**Kick-off: palm-sized stunt quadcopter with propeller guards**

A toy brand that sells online wants a small quadcopter for beginners who fly indoors and crash often. It should arrive assembled, needing only a charge. Most returns in this trade are craft that arrive broken or stop flying after the first crashes. Plan for 200,000 a year.

Targets:
- Fits the brand's carton insert, 165 x 165 x 55 mm, with guards and propellers on.
- Under 50 g ready to fly, so that a hit does little harm.
- Thrust of at least 1.5 times its weight on a half-charged battery, for flips.
- Rating: 3.7 V, 7 W in hover, 0.11 h (6.6 minutes) a charge.
- Recharges within 2 hours from the brand's 5 V USB lead, which ends in a two-pin JST PH plug.
- Works with the brand's 2.4 GHz handset at 60 m.
- Still flies after a 1.5 m fall onto a hard floor, on any side. Whatever breaks in ordinary crashes can be replaced at home with household tools.
- The pilot can tell nose from tail in a dim room, and is warned of a low battery.
- Meets EN 71, EN IEC 62115 and ASTM F963. The battery can be reached only with a tool.

It sells from a photograph, so it needs a face with character and a metallic red body.

We assemble in our own plant. Our suppliers offer machining, pressing, die casting, moulding, printing, painting, foam and textile cutting, springs, and circuit boards with placement, and they stock motors, batteries, connectors and fasteners.

---

**What the targets ask**

The pieces add up to about 43 g: motors 12, shells 13, battery and plug 7.6, guard 4.2, board 3.4, the rest about 3. I aimed at 38 g. Each rotor therefore lifts just under 11 g in hover, and at least 16 g for the 1.5 ratio. A 1.5 m fall brings 0.043 x 9.81 x 1.5 = 0.63 J, which may land on one edge. Hovering for 0.11 h at 7 W takes 0.77 Wh.

**Four rotors in a 165 mm square**

1. *Diagonal arms.* The rotors stand on a 76 mm square, 107.5 mm apart across the diagonal. A plus layout would fit the same insert when turned by 45 degrees, but it puts an arm and a rotor right in front of the face. Diagonal arms leave the face clear.

2. *55 mm propellers.* Going to 65 mm with the same gaps makes the craft 166 mm wide. At 45 mm, hover power rises in inverse proportion to diameter: 7 x 55/45 = 8.6 W, over the rating.

3. *Direct drive by 7 x 20 mm coreless brushed motors.* Brushless motors would last longer, but each needs six power switches, 24 in all, where brushed ones need four. Gears would add teeth to strip in a crash. Hover asks 0.4 mN m at 17,000 rpm against 0.5 rated. Full throttle on a half-charged cell asks 0.7 mN m at 22,000 rpm against a peak of 0.8, and gives about 19 g a rotor. The motor's own bronze bushes carry this thrust of 0.19 N.

4. *Two hands.* Neighbouring rotors turn opposite ways, so their torques cancel. One moulded pip under arm and blade marks clockwise, two mark anticlockwise.

**Holding a motor through a crash**

5. *Pods split at z 18.* Each can is pressed between four crush ribs, 6.8 mm across for a 7 mm can, down to a shoulder in the lower shell. The upper shell's crown slides over it with 0.07 mm of radial room, and its roof stands 0.15 mm above the can. No glue is needed, so a worn motor can be changed. Slots in crown and foot let air reach the can.

6. *Pressed propellers.* The bore is 0.95 mm, plus or minus 0.03, on a 1 mm shaft, so it is always 0.02 to 0.08 mm tight. Only its inner 1.5 mm grips, 1.4 mm of it on the shaft's full width; below that it widens to 1.1 mm. Gripping along the whole bore, about 3.2 mm, the tightest hub would need about 60 N to pull off. This one needs 60 x 1.4/3.2 = 26 N. The loosest, a quarter as tight, holds with about 26/4 = 6.5 N. Even a stalled motor's torque, 3 A x 3.7 V / 4,712 rad/s of idle speed = 2.4 mN m, asks only 2.4 mN m / 0.5 mm = 4.8 N. The shaft bottoms in a 3.6 mm deep bore and leaves 0.35 mm between hub and crown.

**A guard that can be replaced**

7. *One separate guard.* Rings moulded onto the shell would save a joint, but one broken ring would then scrap the shell. Four loose rings would each load one pod alone. One closed frame shares a knock among four pods.

8. *Ring and arch.* The 1.6 x 1.2 mm ring clears the blade tips by 5.9 mm and reaches 7.5 mm beyond them. An arch over the body tops out at 45.9 mm. Upside down on a flat floor, the craft rests on arch and ring, with the hubs clear.

9. *Snap collars.* Each collar catches under a pod's skirt by nearly 0.6 mm at its tips, on a 45 degree ramp, so a firm pull frees it. Blocks drop over 4 mm pegs with 0.6 mm of room, because two mouldings this wide will not agree closely across the diagonal.

**Battery, board and balance**

10. *Cell.* A 250 mAh, 3.7 V pouch holds 0.93 Wh, and 0.77 Wh is 83% of that. A 200 mAh cell holds only 0.74 Wh. At 30C it can give 7.5 A, and the motors draw about 5 A together on a full charge.

11. *Built in.* A battery door would need its own tool-operated lock and would cut the floor that carries the cell. Instead the cell lies in a closed 27 x 21 mm bay between two cross walls, under the board. A foam pad holds it down with about 10 kPa x 368 mm² = 3.7 N. The cell sits as far forward as the switch notch in the belly allows.

12. *Board above the cell.* All motor and battery plugs go in on top of the board while the shell is open. The slide switch cannot carry 5 A, so it works two MOSFETs. A current shunt lets the controller stop all rotors when one is held, since a stalled motor draws 3.7/1.2 = 3 A.

13. *Lights.* Two white lamps shine through slanted eyes and two red ones through the tail. They blink below 3.4 V.

**Making, at 200,000 a year**

- *Shells:* ABS, injection moulded and painted metallic red, with walls of 0.9 mm above and 1 mm below, where landings fall. Eyes and pod slots open along the pull, where steel shuts on steel on a taper, so the moulds need no slides. Motor bores, pegs and lens seats stay unpainted.
- *Guard:* PA6, moulded in one piece, because it springs back from knocks that would leave polypropylene bent.
- *Propellers:* PP, moulded, with a stepped core pin for the bore.
- *Lenses:* polystyrene, moulded, translucent to spread the light.
- *Board:* 0.8 mm FR4, four layers.
- *Pad:* self-adhesive foam, die cut.
- *Bought:* motors, cell, switch, lamps, connectors and eight 1.4 x 5 mm tapping screws.

**Wires**

Each motor's two 0.6 mm leads loop under the can, rise in the foot's inner slot and run inside the lower arm. Two combs nip the 1.2 mm pair in a slot of about 1.15 mm, below the joint, so closing the shell cannot pinch them. The cell has 1.2 mm leads. The aerial leaves through the top of the tail; a quarter wave at 2.4 GHz is 31 mm.

**Assembly**

1. Cement the eye lenses and tail lens to the lower shell.
2. Press in the motors by their pips, and their leads into the combs.
3. Lay in the cell, lower the finished board with its pad, and drive four screws.
4. Plug in the motors and cell, and check each direction of rotation.
5. Thread the aerial, fit the upper shell and drive four screws from below.
6. Snap on the guard, then press on the propellers, backing up each motor through the foot's slots.

For service, the propellers come off first, because the guard's struts pass under them. Then come the guard, four screws and the upper shell.

**Check against the brief**

- Insert: met, 146 x 146 x 46 mm.
- Mass under 50 g: met by the budget, about 43 g. My own 38 g aim is missed.
- Thrust: 4 x 19/43 = 1.77 on paper; to be tested.
- Rating: 1.9 A x 3.7 V = 7 W and 0.11 h on paper, with no margin on power; to be tested.
- Recharge: met on paper. 250 mAh at 0.2 A is 1.25 h, about 1.5 h with the taper at the end. The socket takes the given plug.
- 60 m range: to be tested.
- 1.5 m fall: to be tested.
- Home repair: to be tested. The tightest propeller needs about 26 N to pull off, and the 0.35 mm gap is too thin for a lever, which must bear under the blade roots. The pull runs through the motor's rotor and can to the crown's roof, and may harm the motor. The loosest hub has only 6.5/4.8 = 1.35 times the hold it needs, and polypropylene slackens with time. Pull and crash tests must confirm the 1.5 mm grip, since too light a grip would throw propellers.
- Nose, tail and low-battery signals: provided; brightness to be tested.
- Face and colour: provided, with slanted eyes, a slotted ridge between them and metallic red paint.
- Toy standards: to be tested. The ring keeps walls off the blades, but a finger can still reach them from above or below. That is usual on toys this small, and covers would push hover past its 7 W. Before release, strikes at full throttle must show that the blades don't wound. The leaflet warns to keep fingers, hair and eyes away.
- Battery access by tool only: met, behind four screws.

Two more trade-offs remain. The centre of mass lies about 2.1 mm aft, so the rear rotors carry 2.1/38 = 5.5% more than their share. On a fresh charge the thrust would be about 2.1 times the weight, and full throttle would ask 0.7 x 2.1/1.77 = 0.83 mN m, slightly above the motor's 0.8 peak. The firmware therefore caps it at 0.8, which leaves 2.1 x 0.8/0.83 = 2.0 times the weight.

I won't release the model that follows until its hubs have passed their pull and crash tests and the open propellers their strike tests.

design.py (build123d, millimetres) builds the pieces and their assembly, and ends with product, the parts list, where each made piece names the folder of its shop programs. Part 1 of 2:

FILE: design.py
"""Palm-sized stunt quadcopter: two shells, four direct-drive rotors and a snap-on guard. The nose points to -x."""

import math
from collections import namedtuple
from functools import cache

from build123d import *


# Layout
MOTOR_PITCH = 76  # between neighbouring rotors
ARM = MOTOR_PITCH / math.sqrt(2)  # centre to rotor
ARM_ANGLES = (225, 135, 45, 315)  # front left, front right, rear right, rear left
BLADE_ANGLES = (135, 45, 145, 52)
WALL, LOWER_WALL = 0.9, 1  # the lower shell bears the landings
DRAFT, BORE_DRAFT, SHUT_OFF = 1, 0.6, 3  # SHUT_OFF: where the mould's steel shuts on steel
RIB = 0.9
INSIDE_R, CREASE = LOWER_WALL / 2, 30  # inside the shells, walls that turn by more than CREASE meet in this radius
SEAM = 18  # height of the joint between the shells
BROW_X, BROW_SLOPE, BROW_WIDTH = -20, 8, 26.4  # ahead of BROW_X the seam rises over the eyes

# Body in plan, one side: five points round the nose, then waist and tail corners
NOSE_POINTS = 5
RIM = [(-34, 0), (-33, 4.2), (-30, 7.8), (-25, 10.3), (-19, 11.9), (7, 17), (32.5, 13.5), (35, 11.7)]
KEEL = [(-22, 0), (-21.8, 2.2), (-21.2, 4), (-19.6, 5), (-16.5, 5.5), (7, 10.4), (27, 12), (29, 11.2)]
KEEL_Z = 4  # the hull runs from KEEL at this height to RIM at the seam
BROW_LIP = 0.7  # the canopy's overhang at the nose

# Canopy
FLANK_LEAN = 6
DOME = [(-37, 19, 12), (-28, 24.3, 13.5), (-19, 28.3, 14.5), (-10, 30.8, 16.5), (-1, 31.9, 19.5), (8, 32, 22), (17, 31.3, 21.5), (26, 30, 20), (32, 28.7, 19), (37, 26.5, 19)]  # x, crest, radius across
HEAD_SHIELDS = [(-24.2, 8.5, 9.2, 0.5), (-26, 5.8, 5.8, 0.9)]  # x, half length, half width, height over the dome
STEP = [(-7.5, 16), (-4.3, 12.2), (7, 14.6), (38, 10.6), (38, 20), (-7.5, 20)]  # set-back along each shoulder, in plan
STEP_LEDGE = [(-9, 23.5), (9, 24.3), (39, 21.8)]  # its floor, from the side
STEP_LEAN = 15
STEP_INSIDE = [*STEP[:3], (38, 10.2), *STEP[4:]]  # it runs out clear of the tail's rounded corner
AERIAL_X, AERIAL_HOLE, AERIAL_Z = 30.5, 1.2, 28.6

# Belly and face
BELLY = 10.5
FLOOR = BELLY + LOWER_WALL
CHIN_ROOT, CHIN_SLOPE = -13.6, 27.5
NOTCH = [(-9.6, BELLY), (-9.4, 12.1), (-4.9, 12.1), (-4.2, BELLY)]  # across the belly; the switch lever lies in it
BRIDGE = [(-33.9, 20.3), (-24, 5), (-20.5, 6.8), (-31.5, 20.3)]  # ridge between the eyes, from the side
BRIDGE_WIDTH = 5.6
GRILLE, GRILLE_PITCH = (17.2, 14.6, 1.1), 2.1  # each slot: top, bottom, width
PANEL, BRIDGE_RECESS = (13.4, 3, 4), 0.4  # the sunk panel under it, which runs out at the chin
EYE_AT, EYE_FACING = (-27.9, 6, 16.1), (-5, 4, -4)  # the right eye
EYE = [(-2.7, -2.4), (0.4, -1.7), (2.7, 0.5), (2.7, 2.6), (0.1, 1.3), (-2.7, 0.1)]  # outward and up the face; upright ends
EYE_CORNER, EYE_DRAFT, EYE_TAPER = 0.5, 2, 12  # the lens stops on the taper of the long edges
HOLLOW, HOLLOW_R = (-22.5, 19, 4.2), 14  # centre of the hollow in each cheek
LENS_RIM, LENS_BEVEL = 0.3, 0.3
LENS_DEPTH, LENS_GAP, LENS_END_GAP = 1, 0.03, 0.1
TAIL_JOINT = 0.5  # the grey tail lens meets the hull so far ahead of its corners
TAIL_WALL, TAIL_TAB = 0.8, (11.5, 1.2, 3)  # two tabs find the hull's floor and sides: distance from the middle, reach, height

# Arms: half width and height of each corner
ARM_TOP = [(3.4, SEAM), (2.6, 21.2), (1, 22.5)]
ARM_BOTTOM = [(3.4, SEAM), (2.5, 14.5)]
ARM_ROOT, ARM_EDGE = 11, 0.8
ARM_BLEND = [(11, 0.95), (7, 1.1), (4, 1.4)]  # the cover widens into the skirt: distance from the pod's axis, share of its width
CHANNEL_END = 4.7  # from the pod's axis
COMB_AT, COMB_SLOT, COMB_LEAD_IN = 7, 1.15, 0.4  # a comb nips each pair of leads so far ahead of the arm's screw and behind it
PIP_D, PIP_H, PIP_PITCH = 1.2, 0.25, 2.2  # under arms and blades: one pip for clockwise, two for anticlockwise
ARM_PIP_AT, BLADE_PIP_AT = 27, 5

# Motor, coreless 7 x 20
MOTOR_D, MOTOR_L, MOTOR_NOSE = 7, 20, 2.5
SHAFT_D, SHAFT_OUT = 1, 5
MOTOR_SEAT = 8.2
MOTOR_TOP = MOTOR_SEAT + MOTOR_L

# Pods
SKIRT_SHIFT = -0.55  # toward the body: the guard's collar is caught by 0.6 at its tips and not at its root
SKIRT = [(SKIRT_SHIFT, 5.95, SEAM), (SKIRT_SHIFT, 5.93, 18.7), (0, 5, 21.8)]  # centre, radius, height
CROWN_BORE, CROWN_MOUTH = MOTOR_D / 2 + 0.07, 3.8  # radii; it slides over the can and keeps it upright
CROWN_ROOF = MOTOR_TOP + 0.15  # traps the can
CROWN_R = CROWN_BORE + WALL  # a full wall round the motor
CROWN_TOP, CROWN_HOLE = CROWN_ROOF + WALL, 4
CROWN_SLOT = (1.65, 3.45, 22.9)  # width and distance from the axis at the lower end, and that height; it widens by SHUT_OFF
FOOT = [(1.3, 0), (3.1, 0.6), (4.3, 3.8), (5.05, 9), (5.45, 13.8)]  # radius, height: a blunt tip, then an arc
NECK_R = 5.5
FOOT_BORE = MOTOR_D + 0.15  # at the seat
CRUSH_D, CRUSH_L, CRUSH_LEAD = MOTOR_D - 0.2, 3, 1.5  # a crush rib on each leg grips the can: bore over them when new, length, lead-in
FOOT_WELL = [(2.9, MOTOR_SEAT), (2.75, 4.4), (0.99, 4.4), (0.95, 1.1)]  # room for the leads' loop
FOOT_SLOT = (2, 2.7, 13.3)  # the same at the upper end of a foot's slot
LEAD_GROOVE = (1.85, 4.45)  # width, reach from the axis
POD_FLAT = 4.7  # the outer side of each pod, behind the guard's block
LEDGE_R, LEDGE_TOP = 2.8, 15.2  # a full wall shows under the block
PEG_AT, PEG_D, PEG_TOP, PEG_CORE = 8.3, 4, 21, 2.1
PEG_ROOM = 0.6  # in its socket: across the diagonal, guard and shell scatter by 0.45; collar and web place the block
PEG_WEB, PEG_WEB_TOP, PEG_PLAY = 1.4, 17.4, 0.2  # the web ties each peg to its pod

# Guard
LOBE_R, RING_Z, RING = 34.2, 36.6, (1.6, 1.2)  # centre line and section
BRIDGE_AT, RING_BLEND = 65, 3  # the straight bars between the lobes
LOBE_END = math.degrees(math.acos((BRIDGE_AT - MOTOR_PITCH / 2) / LOBE_R)) + 45  # from the arm's line
STRUT_LINE = [(6.6, SEAM), (14.3, SEAM), (32.5, 29.6), (33.3, RING_Z)]  # distance from the rotor, height
STRUT_BEND = 4
FLARE = (1.9, 3.2, 1.2)  # where a strut spreads into the ring: reach, height, thickness
STRUT = [(0.65, 0.5), (1.1, 0), (0.8, -1.6)]  # half section about that line
ARCH_TOP, ARCH_END, ARCH, ARCH_FORK = 45.2, 37.7, (1.7, 1.4), 45
BRANCH_LINE, BRANCH = [(40, 0), (53, 4.4), (BRIDGE_AT, 12.5)], (1.4, 1.2)
KNUCKLE_R = 0.78  # where each branch turns down onto its bridge
BLOCK = (POD_FLAT + 0.15, 11.8, 7.4)  # inner face, outer face, width
BLOCK_BOTTOM = LEDGE_TOP + PEG_PLAY  # overtravel, so that the collar always clicks under the skirt
BLOCK_TOP, BLOCK_CORNER, BLOCK_STEP = 22.5, 2.6, 0.15  # it steps in above the collar
COLLAR_R, COLLAR_RAMP = (NECK_R + 0.1, 7), 0.6  # a ramp of 45 degrees under the skirt lets a firm pull take it off
CHEEK_SPAN, CHEEK_END, CHEEK_CORNER = 66, (6.5, 10.7), 1.4  # degrees; outer radius and height of the hanging end

# Propeller
PROP_D, PROP_Z = 55, 32.8
BLADE = [(1, 2.8, 30), (5.5, 5, 28), (10, 6.7, 22), (14.5, 7.2, 16.5), (19, 6.8, 13), (23.5, 6, 10.5), (28, 5, 9)]  # radius, chord, angle: 28 mm pitch
BLADE_THICK, BLADE_CAMBER = 0.74, 0.05  # a cambered plate with round edges
TIP_ROUND = 6.5
HUB_D, HUB_BOTTOM, HUB_TOP, HUB_BAND = 3.6, -3.2, 4.3, 1.3
HUB_BORE, HUB_BORE_LIMIT = SHAFT_D - 0.05, 0.03  # press fit on the motor's plain shaft, and its limit each way: tight at its widest too
HUB_BORE_DEPTH = MOTOR_TOP + SHAFT_OUT - PROP_Z - HUB_BOTTOM  # the shaft bottoms before the hub meets the motor
HUB_GRIP, HUB_RELIEF = 1.5, SHAFT_D + 0.1  # only the bore's inner end grips, so that the propeller can be pulled off; below, it is this wide

# Screws, tapping 1.4 x 5
SCREW_D, SCREW_L, SCREW_HEAD = 1.4, 5, (2.7, 1.16)
PILOT, CLEARANCE, COUNTERBORE, BOSS_D = 1.1, 1.6, 3, 3
BOARD_BOSS_D, BOARD_PILOT_DEPTH, ARM_POST_D = 3.4, 7.5, 2.8
ARM_SCREW_AT, ARM_SCREW_SEAT = 34, 15.8

# Cell, high-rate pouch 802025, and its closed bay
CELL_T, CELL_W, CELL_L, CELL_END = 8, 20, 25, (1.5, 18.5, 5)  # CELL_END: the taped protection board
CELL_FRONT = -3.35  # as far forward as the belly's notch allows, for balance
CELL_BACK = CELL_FRONT + CELL_L + CELL_END[0]
BAY, BAY_FRONT, BAY_BACK = CELL_W + 1, CELL_FRONT - 0.2, CELL_BACK + 0.3
BAY_GUIDE = 4  # each end wall turns so far along the cell's sides
PAD, PAD_CORNER, PAD_SQUEEZE = (23, 16, 2), 1.5, 0.5  # open-cell polyurethane, 10 kPa as fitted: it holds the cell down with 4 N, and gives as it swells

# Flight board; no pin stands over the cell
BOARD_Z, BOARD_T = FLOOR + CELL_T + PAD[2] - PAD_SQUEEZE, 0.8
BOARD_TOP = BOARD_Z + BOARD_T
BOARD = [(-25.5, 5.5), (-18.4, 9.5), (-9.4, 9.5), (-7.6, 11.9), (4, 14.4), (9.5, 14.4), (14, 12.2), (19, 12.2), (22.8, 6), (29.6, 6)]
BOARD_CORNER = 1
BOARD_SCREWS = [(x, side * y) for x, y in ((-16.3, 7.3), (7, 12.4)) for side in (-1, 1)]
LAMP_AT, LAMP_TOE, LAMP_PITCH, LAMP_HOLE = (-18.8, 2.9), 17, 2.54, 0.9  # the right lamp's legs; it looks outward by LAMP_TOE, at its lens
LAMP_DROP, LAMP_REACH = 4.3, 1.5  # its axis under the board, and its flange ahead of the legs' bend
SWITCH_AT, SWITCH, SWITCH_PITCH, SWITCH_HOLE = (-8, -2.2), (8.5, 3.7, 3.5), 2.5, 0.9
LEVER, LEVER_TRAVEL = (2, 1.5, 7), 2
Connector = namedtuple("Connector", "pitch pin hole width height behind ahead mouth grip")  # behind, ahead: from the pins; grip: the plug outside
MOTOR_PLUG = Connector(1.25, 0.32, 0.5, 4.25, 3.5, 1.05, 4.45, 3.1, 0.9)  # PicoBlade sizes
CELL_PLUG = Connector(3, 1, 1.2, 6.4, 4.8, 1.35, 6.25, 4.85, 3.5)  # 1 mm bullet contacts; plugged once, before the shell closes
CHARGE_PLUG = Connector(2, 0.5, 0.75, 5.9, 4.8, 1.35, 6.25, 4.85, 0)  # JST PH sizes, for the plug of the USB charging lead
FRONT_SOCKET_AT, REAR_SOCKET_AT, CELL_SOCKET_AT = (-12.2, 2.2), (11.6, 11.2), (-6.3, 5.9)  # their pins: ahead of the bay or beside it
CHARGE_MOUTH, CHARGE_PLAY = 34.3, 0.15  # flush with the tail, and held between its lens and the upper shell
MOTOR_LEAD, CELL_LEAD, AERIAL = 0.6, 1.2, 0.5
REAR_LOOP = 2.7  # radius of the slack in each rear motor's leads
CELL_LEAD_Y, CELL_LEAD_PITCH = 7.75, 1.3  # where the pair leaves the cell
AERIAL_PAD, AERIAL_PAD_HOLE = (25.6, -2.6), 0.6

ON_FLOOR = (Align.CENTER, Align.CENTER, Align.MIN)
HANGING = (Align.CENTER, Align.CENTER, Align.MAX)
PODS = [Rot(0, 0, angle) * Pos(ARM, 0, 0) for angle in ARM_ANGLES]  # x points away from the body


def tan(degrees):
    return math.tan(math.radians(degrees))


def both_sides(half):
    """A half section (across, up), followed by its mirror image."""
    return [*half, *((-a, b) for a, b in reversed(half))]


def polygon(plane, points, inset=0, corner=0):
    """A face through points, with its edges moved in by inset and its corners rounded."""
    with BuildSketch(plane) as face:
        with BuildLine():
            Polyline(points, close=True)
        make_face()
        if inset:
            offset(amount=-inset, kind=Kind.INTERSECTION)
        if corner:
            fillet(face.vertices(), corner)
    return face.sketch


def turned(points, arc=360):
    """A solid of revolution about z through points (radius, height), centred on +x if it is only a sector."""
    with BuildPart() as solid:
        revolve(polygon(Plane.XZ.rotated((0, 0, -arc / 2 if arc < 360 else 0)), points), Axis.Z, arc)
    return solid.part


def post(diameter, start, end, draft=DRAFT):
    """A round boss or core pin that has its diameter at the free end and grows toward start."""
    return turned([(0, start), (diameter / 2 + abs(end - start) * tan(draft), start), (diameter / 2, end), (0, end)])


def corners(solid):
    """The edges at which a solid's faces turn outward by more than CREASE."""
    found = []
    for edge in solid.edges():
        first, *_, last = (face.normal_at(edge @ 0.5) for face in solid.faces() if edge in face.edges())
        if first.get_angle(last) > CREASE and not solid.is_inside(edge @ 0.5 + (first - last) / 20):
            found.append(edge)
    return ShapeList(found)


# The body's outer shapes. With a wall, each gives the room inside it.


def seam_height(x):
    return SEAM + max(0, BROW_X - x) * tan(BROW_SLOPE)


@cache
def below_seam(reach=70):
    """All that lies under the joint between the shells."""
    with BuildPart() as below:
        with Locations((0, 0, SEAM)):
            Box(2 * reach, 2 * reach, 2 * SEAM, align=HANGING)
        nose = RIM[0][0] - 4
        brow = [(BROW_X, 0, SEAM), (nose, seam_height(nose) - SEAM, seam_height(nose)), (nose - 2, 0, SEAM)]
        loft([Face(Wire.make_polygon([(x, side * (BROW_WIDTH / 2 - rise * tan(SHUT_OFF)), z) for x, rise, z in brow])) for side in (-1, 1)], ruled=True)
    return below.part


def plan(half, z, inset=0):
    """The body's outline at height z: a round nose, then straight facets."""
    ring = [Vector(x, y) for x, y in half] + [Vector(x, -y) for x, y in half[:0:-1]]
    points = []
    for before, here, after in zip(ring[-1:] + ring, ring, ring[1:] + ring[:1]):
        a, b = (edge.normalized().cross(Vector(0, 0, 1)) for edge in (here - before, after - here))
        points.append(here + (a + b) * (inset / (1 + a.dot(b))))
    nose = points[1 - NOSE_POINTS:] + points[:NOSE_POINTS]
    with BuildSketch(Plane.XY.offset(z)) as outline:
        with BuildLine():
            add(Edge.make_spline(nose, parameters=list(range(len(nose)))))
            Polyline(points[NOSE_POINTS - 1:2 - NOSE_POINTS])
        make_face()
    return outline.sketch


@cache
def flanks(wall=0):
    """The canopy's upright sides."""
    with BuildPart() as sides:
        loft([plan(RIM, z, wall + (z - SEAM) * tan(FLANK_LEAN)) for z in (SEAM - 2, RING_Z)], ruled=True)
    return sides.part


def dome(drop=0):
    """The canopy's back: circular across, flowing from nose to tail."""
    sections = []
    for x, crest, radius in DOME:
        r, centre = radius - drop, crest - radius
        y, z = r * math.sin(math.radians(72)), centre + r * math.cos(math.radians(72))
        with BuildSketch(Plane.YZ.offset(x)) as section:
            with BuildLine():
                ThreePointArc((-y, z), (0, centre + r), (y, z))
                Polyline((y, z), (y, 0), (-y, 0), (-y, z))
            make_face()
        sections.append(section.sketch)
    with BuildPart() as back:
        loft(sections)
    return back.part


def shoulder_step(wall=0):
    """What the set-back takes off the right shoulder."""
    low = min(z for _, z in STEP_LEDGE) - 2
    with BuildPart() as step:
        loft([polygon(Plane.XY.offset(z), STEP_INSIDE if wall else STEP, -wall - (z - STEP_LEDGE[1][1]) * tan(STEP_LEAN)) for z in (low, low + 11)], ruled=True)
        with BuildSketch(Plane.XZ):
            with BuildLine():
                ledge = ThreePointArc([(x, z - wall) for x, z in STEP_LEDGE])
                Polyline(ledge @ 1, ((ledge @ 1).X, RING_Z), ((ledge @ 0).X, RING_Z), ledge @ 0)
            make_face()
        extrude(amount=30, both=True, mode=Mode.INTERSECT)
    return step.part


def head_shield(x, half_length, half_width, height):
    """An oval plate on the head that follows the dome."""
    with BuildPart() as shield:
        for z, grow in ((SEAM, 0.4), (RING_Z, -0.8)):
            with BuildSketch(Plane.XY.offset(z)):
                with Locations((x, 0)):
                    Ellipse(half_length + grow, half_width + grow, rotation=180)
        loft(ruled=True)
        add(dome(-height), mode=Mode.INTERSECT)
    return shield.part


@cache
def canopy(wall=0):
    with BuildPart() as body:
        add(flanks(wall))
        add(dome(wall * 1.1), mode=Mode.INTERSECT)
        step = shoulder_step(wall)
        add([step, step.mirror(Plane.XZ)], mode=Mode.SUBTRACT)
    return body.part


def hull_outline(z):
    """The hull's sides are straight from the keel to the rim."""
    half = []
    for (x0, y0), (x1, y1) in zip(KEEL, RIM):
        share = (z - KEEL_Z) / (seam_height(x1) - KEEL_Z)
        x1 += BROW_LIP * max(0, (x1 - BROW_X) / (RIM[0][0] - BROW_X))
        half.append((x0 + (x1 - x0) * share, y0 + (y1 - y0) * share))
    return half


@cache
def hull_sides(wall=0):
    with BuildPart() as sides:
        loft([plan(hull_outline(z), z, wall * 1.2) for z in (KEEL_Z, SEAM + 3.5)], ruled=True)  # the sides lean by up to 35 degrees
    return sides.part


@cache
def hull(wall=0):
    with BuildPart() as body:
        add(hull_sides(wall))
        chin = (RIM[0][0] - 5, BELLY - (CHIN_ROOT - RIM[0][0] + 5) * tan(CHIN_SLOPE))
        side_view = [chin, (CHIN_ROOT, BELLY), *NOTCH, (ARM, BELLY), (ARM, RING_Z), (chin[0], RING_Z)]
        extrude(polygon(Plane.XZ, side_view, wall), 30, both=True, mode=Mode.INTERSECT)
        x, y, z = HOLLOW
        with Locations((x, y, z), (x, -y, z)):
            Sphere(HOLLOW_R + wall, mode=Mode.SUBTRACT)
    return body.part


def arm(corners, wall=0):
    """One half of an arm, from the pod's axis to the body; its section runs on past the seam."""
    (y0, z0), (y1, z1) = corners[:2]
    past = 2.5 / abs(z1 - z0)
    section = both_sides([(y0 + (y0 - y1) * past, z0 + (z0 - z1) * past), *corners[1:]])
    with BuildPart() as beam:
        extrude(polygon(Plane.YZ, section, wall, INSIDE_R if wall else ARM_EDGE), ARM - ARM_ROOT, dir=(-1, 0, 0))
        if wall:
            split(bisect_by=Plane((-CHANNEL_END, 0, SEAM), z_dir=(-1, 0, math.copysign(tan(2), z0 - z1))))
    return beam.part


def slots(width, inner, end, *runs):
    """Four slots round a pod, closed at end and open the way the steel leaves; each run is a height and the draft up to it."""
    sections, grow = [(end, 0)], 0
    for z, draft in runs:
        grow += abs(z - sections[-1][0]) * tan(draft)
        sections.append((z, grow))
    with BuildPart() as slot:
        loft([polygon(Plane.XY.offset(z), [(inner - g, -width / 2 - g), (inner + 5 + g, -width / 2 - g), (inner + 5 + g, width / 2 + g), (inner - g, width / 2 + g)]) for z, g in sections], ruled=True)
    with BuildPart() as cuts:
        with PolarLocations(0, 4):
            add(slot.part)
    return cuts.part


def crown_slots():
    return slots(*CROWN_SLOT, (CROWN_TOP + 1, SHUT_OFF))


def foot_slots():
    return slots(*FOOT_SLOT, (FOOT_WELL[1][1] - 0.2, SHUT_OFF), (-1, BORE_DRAFT))


def charge_notch(z, way):
    """Half of the charge socket's window in the tail: closed at z, and open upward (1) or downward (-1) to the seam."""
    with BuildPart() as notch:
        with BuildSketch(Plane.XY.offset(z)):
            with Locations((CHARGE_MOUTH, 0)):
                Rectangle(4, CHARGE_PLUG.width + 2 * CHARGE_PLAY)
        extrude(amount=way * (abs(z - SEAM) + 1), taper=-SHUT_OFF)
    return notch.part


def beside_pod(bottom):
    """The space outside a pod's flat that the guard's block slides down."""
    with BuildPart() as space:
        with BuildSketch(Plane.XY.offset(bottom)):
            with Locations((POD_FLAT + 4, 0)):
                Rectangle(8, BLOCK[2] + 2)
        extrude(amount=BLOCK_TOP + 1 - bottom, taper=-DRAFT)
    return space.part


# Upper shell


def arm_blend():
    """The cover's flanks sweep out into the skirt."""
    (y0, z0), (y1, z1) = ARM_TOP[:2]
    flank = [(y0 + (y0 - y1) / (z1 - z0), z0 - 1), (y1, z1), (ARM_TOP[2][0], z1 + 0.6)]
    with BuildPart() as blend:
        loft([polygon(Plane.YZ.offset(-x), both_sides([(y * share, z) for y, z in flank])) for x, share in ARM_BLEND])
    return blend.part


def upper_pod():
    """Skirt and slotted crown, with the arm's cover."""
    with BuildPart() as pod:
        for centre, radius, z in SKIRT:
            with BuildSketch(Plane.XY.offset(z)):
                with Locations((centre, 0)):
                    Circle(radius)
        loft(ruled=True)
        add(post(2 * CROWN_R, SKIRT[-1][-1], CROWN_TOP, BORE_DRAFT))
        fillet(pod.edges().group_by(Axis.Z)[-1], 0.5)
        add([arm(ARM_TOP), arm_blend()])
        add(beside_pod(SEAM - 1), mode=Mode.SUBTRACT)
        add(crown_slots(), mode=Mode.SUBTRACT)
    return pod.part


@cache
def upper_skin():
    with BuildPart() as skin:
        add(canopy())
        for shield in HEAD_SHIELDS:
            add(head_shield(*shield))
        add([pod * upper_pod() for pod in PODS])
    return skin.part


@cache
def upper_room():
    """The hollows of the upper shell, all open downward."""
    bore_r = CROWN_BORE + (CROWN_ROOF - SEAM - 1) * tan(BORE_DRAFT)
    with BuildPart() as room:
        add(canopy(WALL))
        fillet(corners(room.solid()).filter_by(lambda edge: edge.center().Z > SEAM), INSIDE_R)
        with Locations(*PODS):
            add(arm(ARM_TOP, WALL))
            add(turned([(0, SEAM - 1), (CROWN_MOUTH, SEAM - 1), (CROWN_MOUTH, SEAM), (bore_r, SEAM + 1), (CROWN_BORE, CROWN_ROOF),
                        (CROWN_HOLE / 2 + 0.05, CROWN_ROOF), (CROWN_HOLE / 2, CROWN_TOP + 0.5), (0, CROWN_TOP + 0.5)]))
        add(charge_notch(BOARD_Z + CHARGE_PLAY, -1))
        with Locations((AERIAL_X, 0, 0)):
            add(post(AERIAL_HOLE, AERIAL_Z - 2, AERIAL_Z + 1, SHUT_OFF))
    return room.part


@cache
def upper_bosses():
    """A screw boss in each arm, tied to both walls; it ends at the seam, above the leads."""
    end, roof = SEAM, ARM_TOP[-1][1] - WALL
    with BuildPart() as boss:
        with BuildSketch(Plane.XY.offset(SEAM + 1)):
            Rectangle(1.6, 2 * ARM_TOP[0][0])
        extrude(amount=roof - SEAM, taper=-DRAFT)
        add(post(BOSS_D, roof + 1, end))
        add(Pos(ARM - ARM_SCREW_AT, 0, 0) * arm(ARM_TOP, WALL / 2), mode=Mode.INTERSECT)
        add(post(PILOT - 0.05, end - 1, roof - 0.2, BORE_DRAFT), mode=Mode.SUBTRACT)
        with Locations((0, 0, end)):
            Cone(PILOT / 2 + 0.15, PILOT / 2, 0.2, align=ON_FLOOR, mode=Mode.SUBTRACT)
    with BuildPart() as bosses:
        with PolarLocations(ARM_SCREW_AT, 4, 45):
            add(boss.part)
    return bosses.part


def make_upper_shell():
    with BuildPart() as shell:
        add(upper_skin())
        add(upper_room(), mode=Mode.SUBTRACT)
        add(below_seam(), mode=Mode.SUBTRACT)
        add(upper_bosses())
    return shell.part


# Lower shell


def lower_pod():
    """Slotted foot and the ledge for the guard's block, with the arm's underside."""
    with BuildPart() as pod:
        with BuildSketch(Plane.XZ):
            with BuildLine():
                FilletPolyline(FOOT[:3], radius=1.5)
                ThreePointArc(FOOT[2:])
                Polyline(FOOT[-1], (NECK_R, SEAM), (0, SEAM), (0, 0), FOOT[0])
            make_face()
        revolve(axis=Axis.Z)
        with BuildSketch(Plane.XY.offset(LEDGE_TOP)):
            SlotCenterPoint((PEG_AT / 2, 0), (PEG_AT, 0), 2 * LEDGE_R)
        extrude(amount=-1, taper=5)
        add(arm(ARM_BOTTOM))
        add(foot_slots(), mode=Mode.SUBTRACT)
    return pod.part


def eye_place(side):
    """An eye's own axes, on the right (1) or the left (-1): x level, y up the face, z out of it."""
    at, facing = (Vector(x, side * y, z) for x, y, z in (EYE_AT, EYE_FACING))
    return Plane(at, x_dir=Vector(0, 0, 1).cross(facing), z_dir=facing).location


def eye(side, z, gap=0, end_gap=0):
    """A section of the taper in which a lens seats."""
    taller, longer = z * tan(EYE_TAPER) - gap, 1 + (z * tan(EYE_DRAFT) - end_gap) / EYE[2][0]
    points = [(-side * x * longer, y + edge * taller) for (x, y), edge in zip(EYE, (-1, -1, -1, 1, 1, 1))]
    with BuildSketch(Plane.XY.offset(z)) as outline:
        with BuildLine():
            ThreePointArc(points[:3])
            Line(points[2:4])
            ThreePointArc(points[3:])
            Line(points[-1], points[0])
        make_face()
        fillet(outline.vertices(), EYE_CORNER)
    return outline.sketch


def eye_window(side):
    with BuildPart() as window:
        loft([eye(side, z) for z in (-1.6, 1)], ruled=True)
    return eye_place(side) * window.part


def bridge_recess(top, bottom, width):
    """A shallow pocket in the bridge's face, whose lower end runs out downward."""
    (x0, z0), (x1, z1) = BRIDGE[:2]
    lean = (x1 - x0) / (z0 - z1)
    back, run_out = BRIDGE_RECESS * math.hypot(1, lean), BRIDGE_RECESS * math.hypot(1, lean) / lean
    start, end = x0 + (z0 - top) * lean, x0 + (z0 - bottom - run_out) * lean
    corners = [(start - 1, top), (start + back, top), (end + back, bottom + run_out), (end + back + 2 * run_out * tan(DRAFT), bottom - run_out), (start - 1, bottom - run_out)]
    with BuildPart() as pocket:
        loft([Face(Wire.make_polygon([(x, side * (width / 2 + (top - z) * tan(DRAFT)), z) for x, z in corners])) for side in (-1, 1)], ruled=True)
    return pocket.part


def tail_joint(gap=0):
    """The slanted plane in which the tail lens meets the hull, facing aft."""
    low, high = Vector(KEEL[-2][0], 0, KEEL_Z), Vector(RIM[-2][0], 0, SEAM)
    return Plane(low - Vector(TAIL_JOINT - gap, 0, 0), x_dir=(0, 1, 0), z_dir=Vector(0, 1, 0).cross(high - low))


def pips(count, first, z):
    """The mark of a rotor's hand: pips along x that hang down to z."""
    with BuildPart() as mark:
        with Locations(*((first + n * PIP_PITCH, 0) for n in range(count))):
            add(post(PIP_D, z + 3 * PIP_H, z, 10))
    return mark.part


@cache
def lower_skin():
    with BuildPart() as body:
        add(hull())
        split(bisect_by=tail_joint(), keep=Keep.BOTTOM)
    with BuildPart() as skin:
        extrude(polygon(Plane.XZ, BRIDGE), BRIDGE_WIDTH, both=True)
        extrude(polygon(Plane.YZ, both_sides([(BRIDGE_WIDTH / 2 - 0.15, KEEL_Z), (BRIDGE_WIDTH / 2 + 0.15, SEAM + 3)])), ARM, both=True, mode=Mode.INTERSECT)
        add(body.part)
        add([pod * lower_pod() for pod in PODS])
        add([pod * pips(1 + n % 2, ARM_PIP_AT - ARM, ARM_BOTTOM[1][1] - PIP_H) for n, pod in enumerate(PODS)])
        add([bridge_recess(*PANEL), eye_window(-1), eye_window(1)], mode=Mode.SUBTRACT)
        with GridLocations(0, GRILLE_PITCH, 1, 2):
            add(bridge_recess(*GRILLE), mode=Mode.SUBTRACT)
    return skin.part


@cache
def lower_room():
    """The hollows of the lower shell, all open upward."""
    mouth_r = FOOT_BORE / 2 + (SEAM - MOTOR_SEAT) * tan(BORE_DRAFT)
    width, reach = LEAD_GROOVE
    with BuildPart() as pod_room:
        add(turned([(0, SEAM + 1), (CROWN_MOUTH - 0.05, SEAM + 1), (CROWN_MOUTH - 0.05, SEAM), (mouth_r, SEAM - 0.4), (FOOT_BORE / 2, MOTOR_SEAT), *FOOT_WELL, (0, FOOT_WELL[-1][1])]))
        add([arm(ARM_BOTTOM, LOWER_WALL), beside_pod(LEDGE_TOP)])
        for bottom, length, across in ((FOOT_SLOT[2] - 1, reach, width), (ARM_BOTTOM[1][1] + LOWER_WALL, CHANNEL_END + 0.5, width + 0.2)):  # up the bore, then into the arm
            with BuildSketch(Plane.XY.offset(bottom)):
                RectangleRounded(length, across, 0.45, align=(Align.MAX, Align.CENTER))
            extrude(amount=SEAM + 1 - bottom, taper=-BORE_DRAFT)
    with BuildPart() as room:
        add(hull(LOWER_WALL))
        fillet(corners(room.solid()).filter_by(lambda edge: edge.center().Z < SEAM and edge.length > 3 * INSIDE_R), INSIDE_R)
        with Locations(*PODS):
            add(pod_room.part)
    return room.part


def crush_rib():
    """A sharp rib in the motor's bore: its crest is upright, its flanks are drafted, and its top runs out into the wall."""
    crest, root = CRUSH_D / 2, FOOT_BORE / 2 + 0.3
    sections = ((MOTOR_SEAT - 0.2, crest, 0.12), (MOTOR_SEAT + CRUSH_L, crest, 0.04), (MOTOR_SEAT + CRUSH_L + CRUSH_LEAD, root - 0.2, 0.04))
    with BuildPart() as rib:
        loft([polygon(Plane.XY.offset(z), [(r, -half), (root, r - root - half), (root, root - r + half), (r, half)]) for z, r, half in sections], ruled=True)
    return rib.part


def pod_fittings():
    """The guard's peg with its web, and the crush ribs."""
    with BuildPart() as fittings:
        with BuildSketch(Plane.XY.offset(PEG_WEB_TOP)):
            with Locations((POD_FLAT - 0.5, 0)):
                Rectangle(PEG_AT - POD_FLAT, PEG_WEB, align=(Align.MIN, Align.CENTER))
        extrude(amount=LEDGE_TOP - 0.5 - PEG_WEB_TOP, taper=-DRAFT)
        with Locations((PEG_AT, 0, 0)):
            add(turned([(0, LEDGE_TOP - 0.5), (PEG_D / 2, LEDGE_TOP - 0.5), (PEG_D / 2 - 0.06, PEG_TOP - 0.5), (PEG_D / 2 - 0.4, PEG_TOP), (0, PEG_TOP)]))
        with PolarLocations(0, 4, 45):
            add(crush_rib())
    return fittings.part


def arm_fittings():
    """The screw's seat and post. Two combs hold the leads down, one on each side of the post and below its top, while the shell is closed."""
    floor, seat = ARM_BOTTOM[1][1] + LOWER_WALL / 2, ARM_SCREW_SEAT + LOWER_WALL
    half, top = COMB_SLOT / 2, SEAM - 0.1
    with BuildPart() as fittings:
        with BuildSketch(Plane.XY.offset(top)):
            with GridLocations(2 * COMB_AT, 0, 2, 1):
                Rectangle(RIB, 2 * ARM_BOTTOM[0][0])
        extrude(amount=floor - top, taper=-DRAFT)
        extrude(polygon(Plane.YZ, both_sides([(half - 0.02, floor - 0.1), (half + 0.01, top - COMB_LEAD_IN), (half + 2 * COMB_LEAD_IN, top + COMB_LEAD_IN)])), 2 * COMB_AT, both=True, mode=Mode.SUBTRACT)
        add(Pos(ARM - ARM_SCREW_AT, 0, 0) * arm(ARM_BOTTOM, LOWER_WALL / 2 + 0.1), mode=Mode.INTERSECT)
        add([post(COUNTERBORE + 2 * LOWER_WALL, floor, seat), post(ARM_POST_D, floor, SEAM)])
    return fittings.part


def bay_walls():
    """A bulkhead up to the board and a rear wall, both from flank to flank, take the cell's blows over its whole ends."""
    with BuildPart() as walls:
        for x, way, top in ((BAY_FRONT, 1, BOARD_Z - 0.2), (BAY_BACK, -1, SEAM + 0.5)):
            with BuildSketch(Plane.XY.offset(top)):
                with Locations((x - way * RIB / 2, 0)):
                    Rectangle(RIB, 2 * BAY)
                with Locations((x + way * (BAY_GUIDE - RIB / 2) / 2, 0)), GridLocations(0, BAY + RIB, 1, 2):
                    Rectangle(BAY_GUIDE + RIB / 2, RIB)
            extrude(amount=BELLY - top, taper=-BORE_DRAFT)
        with BuildSketch(Plane.XY.offset(FLOOR + CELL_T / 2 - CELL_LEAD)):  # the leads' way out
            with Locations((BAY_BACK, CELL_LEAD_Y)):
                Rectangle(3 * RIB, CELL_LEAD_PITCH + CELL_LEAD + 0.6)
        extrude(amount=CELL_T, taper=-DRAFT, mode=Mode.SUBTRACT)
    return walls.part


@cache
def lower_bosses():
    """Board bosses, the cell's bay, and the fittings of arms and pods."""
    with BuildPart() as rim_room:
        with Locations((0, 0, SEAM)):
            Box(2 * ARM, 2 * ARM, BOARD_TOP - SEAM, align=ON_FLOOR)
        add(flanks(WALL + 0.1), mode=Mode.SUBTRACT)
    with BuildPart() as bosses:
        with BuildSketch(Plane.XY.offset(BOARD_Z)):
            with Locations(*((x, y + math.copysign(4, y)) for x, y in BOARD_SCREWS)):
                Rectangle(RIB, 8)
        extrude(amount=BELLY - BOARD_Z, taper=-BORE_DRAFT)
        with Locations(*BOARD_SCREWS):
            add(post(BOARD_BOSS_D, BELLY - 2, BOARD_Z, BORE_DRAFT))
        add(bay_walls())
        add(hull(LOWER_WALL / 2), mode=Mode.INTERSECT)
        add(rim_room.part, mode=Mode.SUBTRACT)  # above the seam the ribs locate the upper shell
        with Locations(*BOARD_SCREWS):
            add(post(PILOT - 0.1, BOARD_Z + 1, BOARD_Z - BOARD_PILOT_DEPTH, BORE_DRAFT), mode=Mode.SUBTRACT)
            add(turned([(0, BOARD_Z), (PILOT / 2 + 0.2, BOARD_Z), (0, BOARD_Z - 1)]), mode=Mode.SUBTRACT)
        with PolarLocations(ARM_SCREW_AT, 4, 45):
            add(arm_fittings())
        with Locations(*PODS):
            add(pod_fittings())
    return bosses.part


@cache
def lower_holes():
    """Holes from below: for the shell screws, inside the pegs, and for the switch lever."""
    with BuildPart() as holes:
        with PolarLocations(ARM_SCREW_AT, 4, 45):
            add([post(COUNTERBORE, BELLY + 2, ARM_SCREW_SEAT), post(CLEARANCE, BELLY + 2, SEAM)])
        with Locations(*PODS):
            with Locations((PEG_AT, 0, 0)):
                add(post(PEG_CORE, BELLY + 2, PEG_TOP - LOWER_WALL, BORE_DRAFT))
        with BuildSketch(Plane.XY.offset(NOTCH[1][1] + LOWER_WALL + 0.3)):
            with Locations(SWITCH_AT):
                RectangleRounded(LEVER[1] + 0.8, LEVER[0] + LEVER_TRAVEL + 1, 0.4)
        extrude(amount=-2 * LOWER_WALL, taper=-DRAFT)
    return holes.part


def make_lower_shell():
    with BuildPart() as shell:
        add(lower_skin())
        add(lower_room(), mode=Mode.SUBTRACT)
        add(below_seam(), mode=Mode.INTERSECT)
        add(lower_bosses())
        add(lower_holes(), mode=Mode.SUBTRACT)
    return shell.part


# Lenses


def make_right_lens():
    with BuildPart() as lens:
        loft([*(eye(1, z, LENS_GAP, LENS_END_GAP) for z in (-LENS_DEPTH, LENS_RIM)), eye(1, LENS_RIM + LENS_BEVEL, LENS_BEVEL, LENS_BEVEL)], ruled=True)
    return lens.part


def make_left_lens():
    with BuildPart() as lens:
        add(make_right_lens())
        mirror(about=Plane.YZ, mode=Mode.REPLACE)
    return lens.part


def tail_hollow():
    """The room in the tail lens, with its half of the charge socket's window."""
    with BuildPart() as hollow:
        add(hull(TAIL_WALL))
        extrude(polygon(Plane.YZ, both_sides([(TAIL_TAB[0], FLOOR + LENS_GAP), (TAIL_TAB[0], SEAM + 1)])), ARM, dir=(1, 0, 0), mode=Mode.INTERSECT)
        add(charge_notch(BOARD_Z - CHARGE_PLUG.height - CHARGE_PLAY, 1))
    return hollow.part


def make_tail_lens():
    """It closes the hull's tail, and glows with the two red lamps behind it."""
    across, reach, height = TAIL_TAB
    with BuildPart() as tabs:
        with Locations((0, 0, FLOOR + LENS_GAP)), GridLocations(0, 2 * across - TAIL_WALL, 1, 2):
            Box(2 * ARM, TAIL_WALL, height, align=ON_FLOOR)
        chamfer(tabs.edges().filter_by(Axis.X).group_by(Axis.Z)[0].filter_by(lambda edge: abs(edge.center().Y) > across - TAIL_WALL / 2), INSIDE_R / 2)  # clear of the hull's corners
        add(hull(TAIL_WALL / 2), mode=Mode.INTERSECT)
        split(bisect_by=tail_joint(-reach), keep=Keep.TOP)
    with BuildPart() as lens:
        add(hull())
        split(bisect_by=tail_joint(LENS_GAP), keep=Keep.TOP)
        split(bisect_by=Plane.XY.offset(SEAM), keep=Keep.BOTTOM)
        add(tail_hollow(), mode=Mode.SUBTRACT)
        add(tabs.part)
    return lens.part


# Guard


def arch_height(x):
    """The arch is one circular arc from bridge to bridge."""
    rise = ARCH_TOP - ARCH_END
    radius = (BRIDGE_AT**2 + rise**2) / (2 * rise)
    return ARCH_TOP - radius + math.sqrt(radius**2 - x**2)


def bar(path, section):
    """A flat bar with round sides along a path."""
    start, way = path @ 0, path % 0
    with BuildPart() as swept:
        with BuildSketch(Plane(start, x_dir=way.cross(Vector(0, 0, 1)), z_dir=way)):
            SlotOverall(*section)
        sweep(path=path)
    return swept.part


def guard_ring():
    """Four lobes round the propellers, joined by straight bridges."""
    with BuildSketch(Plane.XY.offset(RING_Z)) as outline:
        with GridLocations(MOTOR_PITCH, MOTOR_PITCH, 2, 2):
            Circle(LOBE_R)
        Rectangle(2 * BRIDGE_AT, MOTOR_PITCH)
        Rectangle(MOTOR_PITCH, 2 * BRIDGE_AT)
        fillet(outline.vertices().filter_by(lambda v: min(abs(v.X), abs(v.Y)) < MOTOR_PITCH / 2 - 1), RING_BLEND)
    return bar(outline.sketch.face().outer_wire(), RING)


def guard_arch():
    """The bar over the body, forked at both ends."""
    with BuildPart() as arch:
        with BuildLine(mode=Mode.PRIVATE):
            spine = ThreePointArc([(x, 0, arch_height(x)) for x in (-ARCH_FORK, 0, ARCH_FORK)])
            branches = [ThreePointArc([(end * x, side * y, arch_height(x)) for x, y in BRANCH_LINE]) for end in (-1, 1) for side in (-1, 1)]
        add(bar(spine, ARCH))
        for branch in branches:
            add(bar(branch, BRANCH))
            with Locations(branch @ 1):
                Sphere(KNUCKLE_R)
            end, back = branch @ 1, branch @ 0.93
            with BuildSketch(Plane.XY.offset(RING_Z)):
                SlotArc(Edge.make_line((end.X, end.Y), (back.X, back.Y)), 2 * KNUCKLE_R - 0.1)
            extrude(amount=ARCH_END - RING_Z + 0.1)
    return arch.part


def guard_strut(side):
    """It flares into the lobe on one hand and into the bridge on the other."""
    reach, rise, thickness = FLARE
    with BuildPart() as strut:
        with BuildLine(Plane.XZ) as line:
            FilletPolyline(STRUT_LINE, radius=STRUT_BEND)
        start, height = STRUT_LINE[0]
        sweep(polygon(Plane.YZ.offset(start), both_sides([(y, height + z) for y, z in STRUT]), corner=0.35), line.wire())
        for heading in (-90, 135 - LOBE_END):
            for z, start, length, width in ((RING_Z - rise, LOBE_R - 0.4, 0.1, thickness - 0.2), (RING_Z, LOBE_R, reach, thickness)):
                with BuildSketch(Plane.XY.offset(z)):
                    with Locations(Location((start, 0), side * heading)), Locations((length / 2, 0)):
                        SlotCenterToCenter(length, width)
            loft(ruled=True)
    return strut.part


def guard_cheek(waist):
    """It hangs from the collar along the foot, with round lower corners."""
    bore_r, collar_r = COLLAR_R
    end_r, end = CHEEK_END
    half = bore_r * math.sin(math.radians(CHEEK_SPAN / 2))
    with BuildPart() as cheek:
        add(turned([(bore_r + 0.05, waist), (collar_r - 0.1, waist), (end_r, end - 0.1), (bore_r + 0.15, end - 0.1)], CHEEK_SPAN))
        extrude(polygon(Plane.YZ, both_sides([(half, end), (half + 1.2, SEAM)]), corner=CHEEK_CORNER), collar_r + 1, dir=(1, 0, 0), mode=Mode.INTERSECT)
    return cheek.part


def collar_ramp():
    """What the ramp takes off the collar above a cheek."""
    bore_r, low = COLLAR_R[0], SEAM - COLLAR_RAMP - 0.1
    return turned([(bore_r - 0.3, low), (bore_r - 0.1, low), (bore_r + COLLAR_RAMP + 0.1, SEAM + 0.1), (bore_r - 0.4, SEAM + 0.1)], CHEEK_SPAN + 2)


def guard_mount():
    """A block that slides onto the pod's peg, a collar that snaps under its skirt, and two struts."""
    inner, outer, width = BLOCK
    bore_r, collar_r = COLLAR_R
    with BuildPart() as mount:
        for z, edge in ((BLOCK_BOTTOM, 0), (SEAM, 0), (SEAM + BLOCK_STEP, BLOCK_STEP), (BLOCK_TOP - 0.5, BLOCK_STEP), (BLOCK_TOP - 0.15, 0.3), (BLOCK_TOP, 0.65)):
            less = edge + abs(z - SEAM) * tan(DRAFT)
            with BuildSketch(Plane.XY.offset(z)) as block:
                with Locations(((inner + outer) / 2, 0)):
                    Rectangle(outer - inner - 2 * less, width - 2 * less)
                fillet(block.vertices().group_by(Axis.X)[-1], BLOCK_CORNER - less)
        loft(ruled=True)
        waist = BLOCK_BOTTOM + 0.2
        add(turned([(bore_r, SEAM), (collar_r, SEAM), (collar_r - 0.1, waist), (bore_r + 0.05, waist)], 2 * LOBE_END + CHEEK_SPAN))
        for side in (-1, 1):
            with Locations(Rot(0, 0, side * LOBE_END)):
                add(collar_ramp(), mode=Mode.SUBTRACT)
                add(guard_cheek(waist))
                add(guard_strut(side))
        with Locations((PEG_AT, 0, 0)):
            add(post(PEG_D - 0.14 + PEG_ROOM, LEDGE_TOP - 1, BLOCK_TOP - 1.1, BORE_DRAFT), mode=Mode.SUBTRACT)
            mouth = (PEG_D + PEG_ROOM) / 2 + 0.3
            add(turned([(0, BLOCK_BOTTOM), (mouth, BLOCK_BOTTOM), (0, BLOCK_BOTTOM + mouth)]), mode=Mode.SUBTRACT)
        with BuildSketch(Plane.XY.offset(PEG_WEB_TOP + 2 * PEG_PLAY)):
            Rectangle(PEG_AT, PEG_WEB + 2 * PEG_PLAY, align=(Align.MIN, Align.CENTER))
        extrude(amount=LEDGE_TOP - 1 - PEG_WEB_TOP, taper=-DRAFT, mode=Mode.SUBTRACT)
    return mount.part


def make_guard():
    with BuildPart() as guard:
        add(guard_ring())
        add(guard_arch())
        add([pod * guard_mount() for pod in PODS])
    return guard.part


# Propellers


def camber_line(chord, angle, hand):
    """Trailing edge, middle and leading edge of a blade along +x, as (y, z); hand is 1 for anticlockwise."""
    y, z = chord / 2 * math.cos(math.radians(angle)), chord / 2 * math.sin(math.radians(angle))
    return [(-hand * y, -z), (0, BLADE_CAMBER * chord), (hand * y, z)]


def propeller(hand):
    with BuildPart() as prop:
        for radius, chord, angle in BLADE:
            with BuildSketch(Plane.YZ.offset(radius)):
                SlotArc(Edge.make_three_point_arc(*camber_line(chord - BLADE_THICK, angle, hand)), BLADE_THICK)
        add(loft().rotate(Axis.Z, 180))
        with BuildSketch():
            Ellipse(PROP_D / 2, TIP_ROUND)
        extrude(amount=HUB_TOP, both=True, mode=Mode.INTERSECT)
        with PolarLocations(0, 2):
            add(pips(2 if hand > 0 else 1, BLADE_PIP_AT, BLADE_CAMBER * BLADE[1][1] - 3 * PIP_H))
        r = HUB_D / 2
        with BuildSketch(Plane.XZ):
            with BuildLine():
                Polyline((0, HUB_TOP), (0, HUB_BOTTOM + HUB_BORE_DEPTH), (HUB_BORE / 2, HUB_BOTTOM + HUB_BORE_DEPTH), (HUB_BORE / 2, HUB_BOTTOM + HUB_BORE_DEPTH - HUB_GRIP),
                         (HUB_RELIEF / 2, HUB_BOTTOM + HUB_BORE_DEPTH - HUB_GRIP - 0.2), (HUB_RELIEF / 2, HUB_BOTTOM + 0.3),
                         (HUB_RELIEF / 2 + 0.3, HUB_BOTTOM), (r - 0.1, HUB_BOTTOM), (r, -HUB_BAND), (r, HUB_BAND), (r - 0.1, HUB_TOP - r + 0.1))
                RadiusArc((r - 0.1, HUB_TOP - r + 0.1), (0, HUB_TOP), 0.1 - r)
            make_face()
        revolve(axis=Axis.Z)
    return prop.part


def make_clockwise_propeller():
    return propeller(-1)


def make_anticlockwise_propeller():
    return propeller(1)


# Flight board and what sits on it

MOTOR_SOCKETS = [Location((x, side * y, BOARD_TOP), side * facing) for (x, y), side, facing in
                 ((FRONT_SOCKET_AT, -1, 90), (FRONT_SOCKET_AT, 1, 90), (REAR_SOCKET_AT, 1, -90), (REAR_SOCKET_AT, -1, -90))]  # the front ones face outward, the rear ones inward
CELL_SOCKET = Pos(*CELL_SOCKET_AT, BOARD_TOP)
CHARGE_SOCKET = Location((CHARGE_MOUTH - CHARGE_PLUG.ahead, 0, BOARD_Z), (180, 0, 0))  # under the board
SWITCH_PLACE = Location((*SWITCH_AT, BOARD_Z), (180, 0, -90))  # under the board, sliding along y
LAMPS = [Location((LAMP_AT[0], side * LAMP_AT[1], BOARD_Z), 180 - side * LAMP_TOE) for side in (-1, 1)]


def make_flight_board():
    with BuildPart() as board:
        extrude(polygon(Plane.XY, [*BOARD, *((x, -y) for x, y in reversed(BOARD))], corner=BOARD_CORNER), BOARD_T, dir=(0, 0, 1))
        with Locations(*BOARD_SCREWS):
            Hole(CLEARANCE / 2)
        for places, size in ((MOTOR_SOCKETS, MOTOR_PLUG), ([CELL_SOCKET], CELL_PLUG), ([CHARGE_SOCKET], CHARGE_PLUG)):
            with Locations(*places), GridLocations(0, size.pitch, 1, 2):
                Hole(size.hole / 2)
        with Locations(*LAMPS), GridLocations(0, LAMP_PITCH, 1, 2):
            Hole(LAMP_HOLE / 2)
        with Locations(SWITCH_AT), GridLocations(0, SWITCH_PITCH, 1, 3):
            Hole(SWITCH_HOLE / 2)
        with Locations(AERIAL_PAD):
            Hole(AERIAL_PAD_HOLE / 2)
    return board.part


def make_cell_pad():
    with BuildPart() as pad:
        with BuildSketch():
            RectangleRounded(*PAD[:2], PAD_CORNER)
        extrude(amount=PAD[2])
    return pad.part

def socket(size):
    """A right-angle socket standing on z = 0 between its pins, its mouth toward +x and its key slot on top."""
    with BuildPart() as body:
        with Locations(((size.ahead - size.behind) / 2, 0, 0)):
            Box(size.ahead + size.behind, size.width, size.height, align=ON_FLOOR)
        with Locations((size.ahead, 0, size.height / 2)):
            Box(2 * size.mouth, size.width - 1, size.height - 1, mode=Mode.SUBTRACT)
            Box(2 * size.mouth - 1, size.pitch, size.height, align=ON_FLOOR, mode=Mode.SUBTRACT)
        with GridLocations(0, size.pitch, 1, 2):
            Cylinder(size.pin / 2, BOARD_T + 0.4, align=HANGING)  # trimmed after soldering
            with Locations(Location((0, 0, size.height / 2), (0, 90, 0))):
                Cylinder(size.pin / 2, size.ahead - 0.8, align=ON_FLOOR)
    return body.part


def plug(size):
    """The plug as it sits in that socket."""
    with BuildPart() as body:
        with Locations((size.ahead, 0, size.height / 2)):
            Box(size.mouth - 0.05, size.width - 1, size.height - 1, align=(Align.MAX, Align.CENTER, Align.CENTER))
            Box(size.mouth - 0.7, size.pitch - 0.1, size.height / 2 - 0.1, align=(Align.MAX, Align.CENTER, Align.MIN))  # key
            Box(size.grip, size.width, size.height - 0.3, align=(Align.MIN, Align.CENTER, Align.CENTER))
        with GridLocations(0, size.pitch, 1, 2), Locations(Location((0, 0, size.height / 2), (0, 90, 0))):
            Cylinder(size.pin / 2, size.ahead - 0.6, align=ON_FLOOR, mode=Mode.SUBTRACT)
    return body.part


def make_motor_socket():
    return socket(MOTOR_PLUG)


def make_motor_plug():
    return plug(MOTOR_PLUG)


def make_cell_socket():
    return socket(CELL_PLUG)


def make_cell_plug():
    return plug(CELL_PLUG)


def make_charge_socket():
    return socket(CHARGE_PLUG)


def make_switch_body():
    length, width, height = SWITCH
    with BuildPart() as body:
        Box(length - 0.4, width - 0.4, height, align=ON_FLOOR)
        with Locations((0, 0, height)):
            Box(length, width, height - 0.8, align=HANGING)  # the steel frame
            Box(LEVER[0] + LEVER_TRAVEL, LEVER[1] + 0.2, 2, mode=Mode.SUBTRACT)
        with GridLocations(SWITCH_PITCH, 0, 3, 1):
            Box(0.6, 0.4, 3.2, align=HANGING)
    return body.part


def make_switch_lever():
    with BuildPart() as lever:
        with Locations((-LEVER_TRAVEL / 2, 0, SWITCH[2] - 0.95)):
            Box(*LEVER[:2], LEVER[2] + 0.95, align=ON_FLOOR)
    return lever.part


def make_lamp():
    """A 3 mm LED that looks along +x; its legs are bent up through the board, whose underside is z = 0."""
    leg = 0.5
    with BuildPart() as lamp:
        with Locations(Location((LAMP_REACH, 0, -LAMP_DROP), (0, 90, 0))):
            Cylinder(1.5, 5.16, align=ON_FLOOR)
            fillet(lamp.edges().group_by(Axis.X)[-1], 1.4)
            Cylinder(1.9, 1, align=ON_FLOOR)
        for side in (-1, 1):
            with BuildLine(Plane.XZ.offset(side * LAMP_PITCH / 2)) as bent:
                FilletPolyline((0, BOARD_T + 0.6), (0, -LAMP_DROP), (LAMP_REACH + 0.2, -LAMP_DROP), radius=0.6)
            with BuildSketch(Plane.XY.offset(BOARD_T + 0.6)):
                with Locations((0, -side * LAMP_PITCH / 2)):
                    Rectangle(leg, leg)
            sweep(path=bent.wire())
    return lamp.part


# Motor, cell and screw


def make_motor_can():
    with BuildPart() as can:
        Cylinder(MOTOR_D / 2, MOTOR_L, align=HANGING)
        fillet(can.edges().group_by(Axis.Z)[-1], 0.4)
        Cylinder(MOTOR_NOSE / 2, 0.5, align=ON_FLOOR)  # front bush
        with Locations((0, 0, -MOTOR_L)):
            Cylinder(MOTOR_D / 2 - 0.5, 0.8, mode=Mode.SUBTRACT)  # the brush cap lies 0.4 inside the rim
        with Locations((0, 0, 0.5)):
            Hole(SHAFT_D / 2 + 0.03, MOTOR_L - 1.5)
    return can.part


def make_motor_shaft():
    with BuildPart() as shaft:
        with Locations((0, 0, SHAFT_OUT)):
            Cylinder(SHAFT_D / 2, SHAFT_OUT + MOTOR_L - 3, align=HANGING)
        chamfer(shaft.edges().group_by(Axis.Z)[-1], 0.1)
    return shaft.part


def make_cell():
    with BuildPart() as cell:
        Box(CELL_L, CELL_W, CELL_T, align=(Align.MIN, Align.CENTER, Align.MIN))
        fillet(cell.edges().filter_by(Axis.X), 0.3 * CELL_T)
        fillet(cell.faces().sort_by(Axis.X)[0].edges(), 0.7)
        with Locations((CELL_L + CELL_END[0] / 2, 0, CELL_T / 2)):
            Box(*CELL_END)  # the taped protection board
        fillet(cell.faces().sort_by(Axis.X)[-1].edges(), 0.5)
    return cell.part


def make_screw():
    head, height = SCREW_HEAD
    with BuildPart() as screw:
        add(turned([(0, -SCREW_L), (0.15, -SCREW_L), (SCREW_D / 2, 0.8 * SCREW_D - SCREW_L), (SCREW_D / 2, 0), (head / 2, 0), (head / 2, height), (0, height)]))
        fillet(screw.edges().group_by(Axis.Z)[-1], 0.5)
        with Locations((0, 0, height)):
            Box(1.5, 0.35, 1.2, mode=Mode.SUBTRACT)  # cross recess
            Box(0.35, 1.5, 1.2, mode=Mode.SUBTRACT)
    return screw.part


# Wiring


def placed(place, way):
    """A way of (point, direction) pairs, given relative to place, in the craft's frame."""
    turn = Rot(*place.orientation)
    return [((place * Pos(point)).position, (turn * Pos(heading)).position) for point, heading in way]


def cable(diameter, finish, way):
    """A lead on the frame through (point, direction) pairs."""
    return {"d": diameter, "finish": finish, "through": [["frame", list(Vector(point)), list(Vector(heading).normalized())] for point, heading in way]}


def motor_lead(n, pin):
    """From the brush cap round a slack loop, up the foot's inner slot, through the arm's combs and past its post, and over the board's edge to the plug."""
    front, hand = PODS[n].position.X < 0, math.copysign(1, PODS[n].position.Y)
    side = -pin  # in the arm, so that the pair doesn't cross
    y, riser, bend = side * 0.5, -(MOTOR_D / 2 + 0.55), 3.2 * MOTOR_LEAD
    loop, level, screw = MOTOR_SEAT - 0.7, ARM_SCREW_SEAT + LOWER_WALL + 0.35, ARM_SCREW_AT - ARM
    nipped, spread = side * MOTOR_LEAD / 2, side * (ARM_POST_D + MOTOR_LEAD + 0.1) / 2
    down, up, inward = (0, 0, -1), (0, 0, 1), (-1, 0, 0)
    in_arm = [((riser + 2 * bend, y, MOTOR_SEAT + 0.4), down), ((riser + 2 * bend, y, loop), down), ((riser + bend, y, loop - bend), inward), ((riser, y, loop), up),
              ((riser, y, level - bend), up), ((riser - bend, y, level), inward), ((screw + COMB_AT, nipped, level), inward), ((screw, spread, level), inward),
              ((screw - COMB_AT, nipped, level), inward)]
    end, z, lane = MOTOR_PLUG.ahead + MOTOR_PLUG.grip, MOTOR_PLUG.height / 2, -pin * MOTOR_PLUG.pitch / 2
    if front:
        in_arm.append(((20 - ARM, y, level), inward))
        to_plug = [((end + 3.5, lane, z - 2.6), (-0.2, 0, 1)), ((end + 1, lane, z), inward)]
    else:  # it lies in a loop on the board, which gives the plug its travel
        in_arm.append(((23.6 - ARM, y, level), inward))
        turn, back = hand * REAR_LOOP - lane, 2 * hand * REAR_LOOP - lane
        to_plug = [((-2.3, hand * 3.2 - lane, z - 2.4), (0.4, 0, 1)), ((1, hand * 3.8 - lane, z + 0.7), (1, hand * 0.4, 0.25)), ((end, back, z + 1.3), (1, 0, 0)),
                   ((end + abs(turn), hand * REAR_LOOP, z + 0.5), (0, -hand, -0.1))]
    return placed(PODS[n], in_arm) + placed(MOTOR_SOCKETS[n], [*to_plug, ((end, lane, z), inward)])


def cell_lead(side):
    """From the protection board through the bay's rear wall, up round the board, and forward in an arch to the plug, which goes in from that side."""
    y, low, high = CELL_LEAD_Y + side * CELL_LEAD_PITCH / 2, FLOOR + CELL_T / 2, BOARD_TOP + CELL_PLUG.height / 2
    x, bend = BAY_BACK + RIB, (high + 1 - low) / 2
    plug_end, pole = CELL_SOCKET_AT[0] + CELL_PLUG.ahead + CELL_PLUG.grip, CELL_SOCKET_AT[1] + side * CELL_PLUG.pitch / 2
    aft, forward = (1, 0, 0), (-1, 0, 0)
    return [((CELL_BACK, y, low), aft), ((x, y, low), aft), ((x + bend, y, low + bend), (0, 0, 1)), ((x, y, high + 1), (-1, -0.1, 0.1)),
            ((REAR_SOCKET_AT[0], pole, high + 2.4), forward), ((plug_end, pole, high), forward)]


AERIAL_WAY = [((*AERIAL_PAD, BOARD_TOP), (0, 0, 1)), (((AERIAL_PAD[0] + AERIAL_X) / 2, AERIAL_PAD[1] / 2, 24.7), (1, 1, 0.3)), ((AERIAL_X, 0, AERIAL_Z - 1), (0, 0, 1)),
              ((AERIAL_X + 0.3, 0, AERIAL_Z + 1), (0.4, 0, 1)), ((40, 0, 33), (1, 0, 0)), ((51.5, 0, 29.8), (1, 0, -0.55))]  # about a quarter wave


if __name__ == "__main__":
    clockwise, anticlockwise, screw = make_clockwise_propeller(), make_anticlockwise_propeller(), make_screw()
    can, shaft, motor_socket, motor_plug, lamp = make_motor_can(), make_motor_shaft(), make_motor_socket(), make_motor_plug(), make_lamp()
    motors = [pod * Pos(0, 0, MOTOR_TOP) for pod in PODS]
    hubs = [Pos(pod.position) * Location((0, 0, PROP_Z), (0, 0, angle)) for pod, angle in zip(PODS, BLADE_ANGLES)]
    assembly = Compound(children=[
        Location() * make_lower_shell(),  # Lower shell-1
        Location() * make_upper_shell(),  # Upper shell-1
        eye_place(-1) * make_left_lens(),  # Left lens-1
        eye_place(1) * make_right_lens(),  # Right lens-1
        Location() * make_tail_lens(),  # Tail lens-1
        Location() * make_guard(),  # Guard-1
        *[place * can for place in motors[0::2]],  # Motor can
        *[place * shaft for place in motors[0::2]],  # Motor shaft
        *[place * can for place in motors[1::2]],  # Reverse motor can
        *[place * shaft for place in motors[1::2]],  # Reverse motor shaft
        *[place * clockwise for place in hubs[0::2]],  # Clockwise propeller
        *[place * anticlockwise for place in hubs[1::2]],  # Anticlockwise propeller
        Location((0, 0, BOARD_Z)) * make_flight_board(),  # Flight board-1
        Location((CELL_FRONT + CELL_L / 2, 0, BOARD_Z - PAD[2])) * make_cell_pad(),  # Cell pad-1
        *[place * motor_socket for place in MOTOR_SOCKETS],  # Motor socket
        *[place * motor_plug for place in MOTOR_SOCKETS],  # Motor plug
        CELL_SOCKET * make_cell_socket(),  # Cell socket-1
        CELL_SOCKET * make_cell_plug(),  # Cell plug-1
        CHARGE_SOCKET * make_charge_socket(),  # Charge socket-1
        SWITCH_PLACE * make_switch_body(),  # Switch body-1
        SWITCH_PLACE * make_switch_lever(),  # Switch lever-1
        *[place * lamp for place in LAMPS],  # Lamp
        Location((CELL_FRONT, 0, FLOOR)) * make_cell(),  # Cell-1
        *[Location((x, y, BOARD_TOP)) * screw for x, y in BOARD_SCREWS],  # Board screw
        *[pod * Location((ARM_SCREW_AT - ARM, 0, ARM_SCREW_SEAT), (180, 0, 0)) * screw for pod in PODS],  # Shell screw
    ])

    FOUR, UP, DOWN, AFT = (1, 2, 3, 4), [0, 0, 1], [0, 0, -1], [1, 0, 0]
    ROTORS = ["front left rotor", "front right rotor", "rear right rotor", "rear left rotor"]
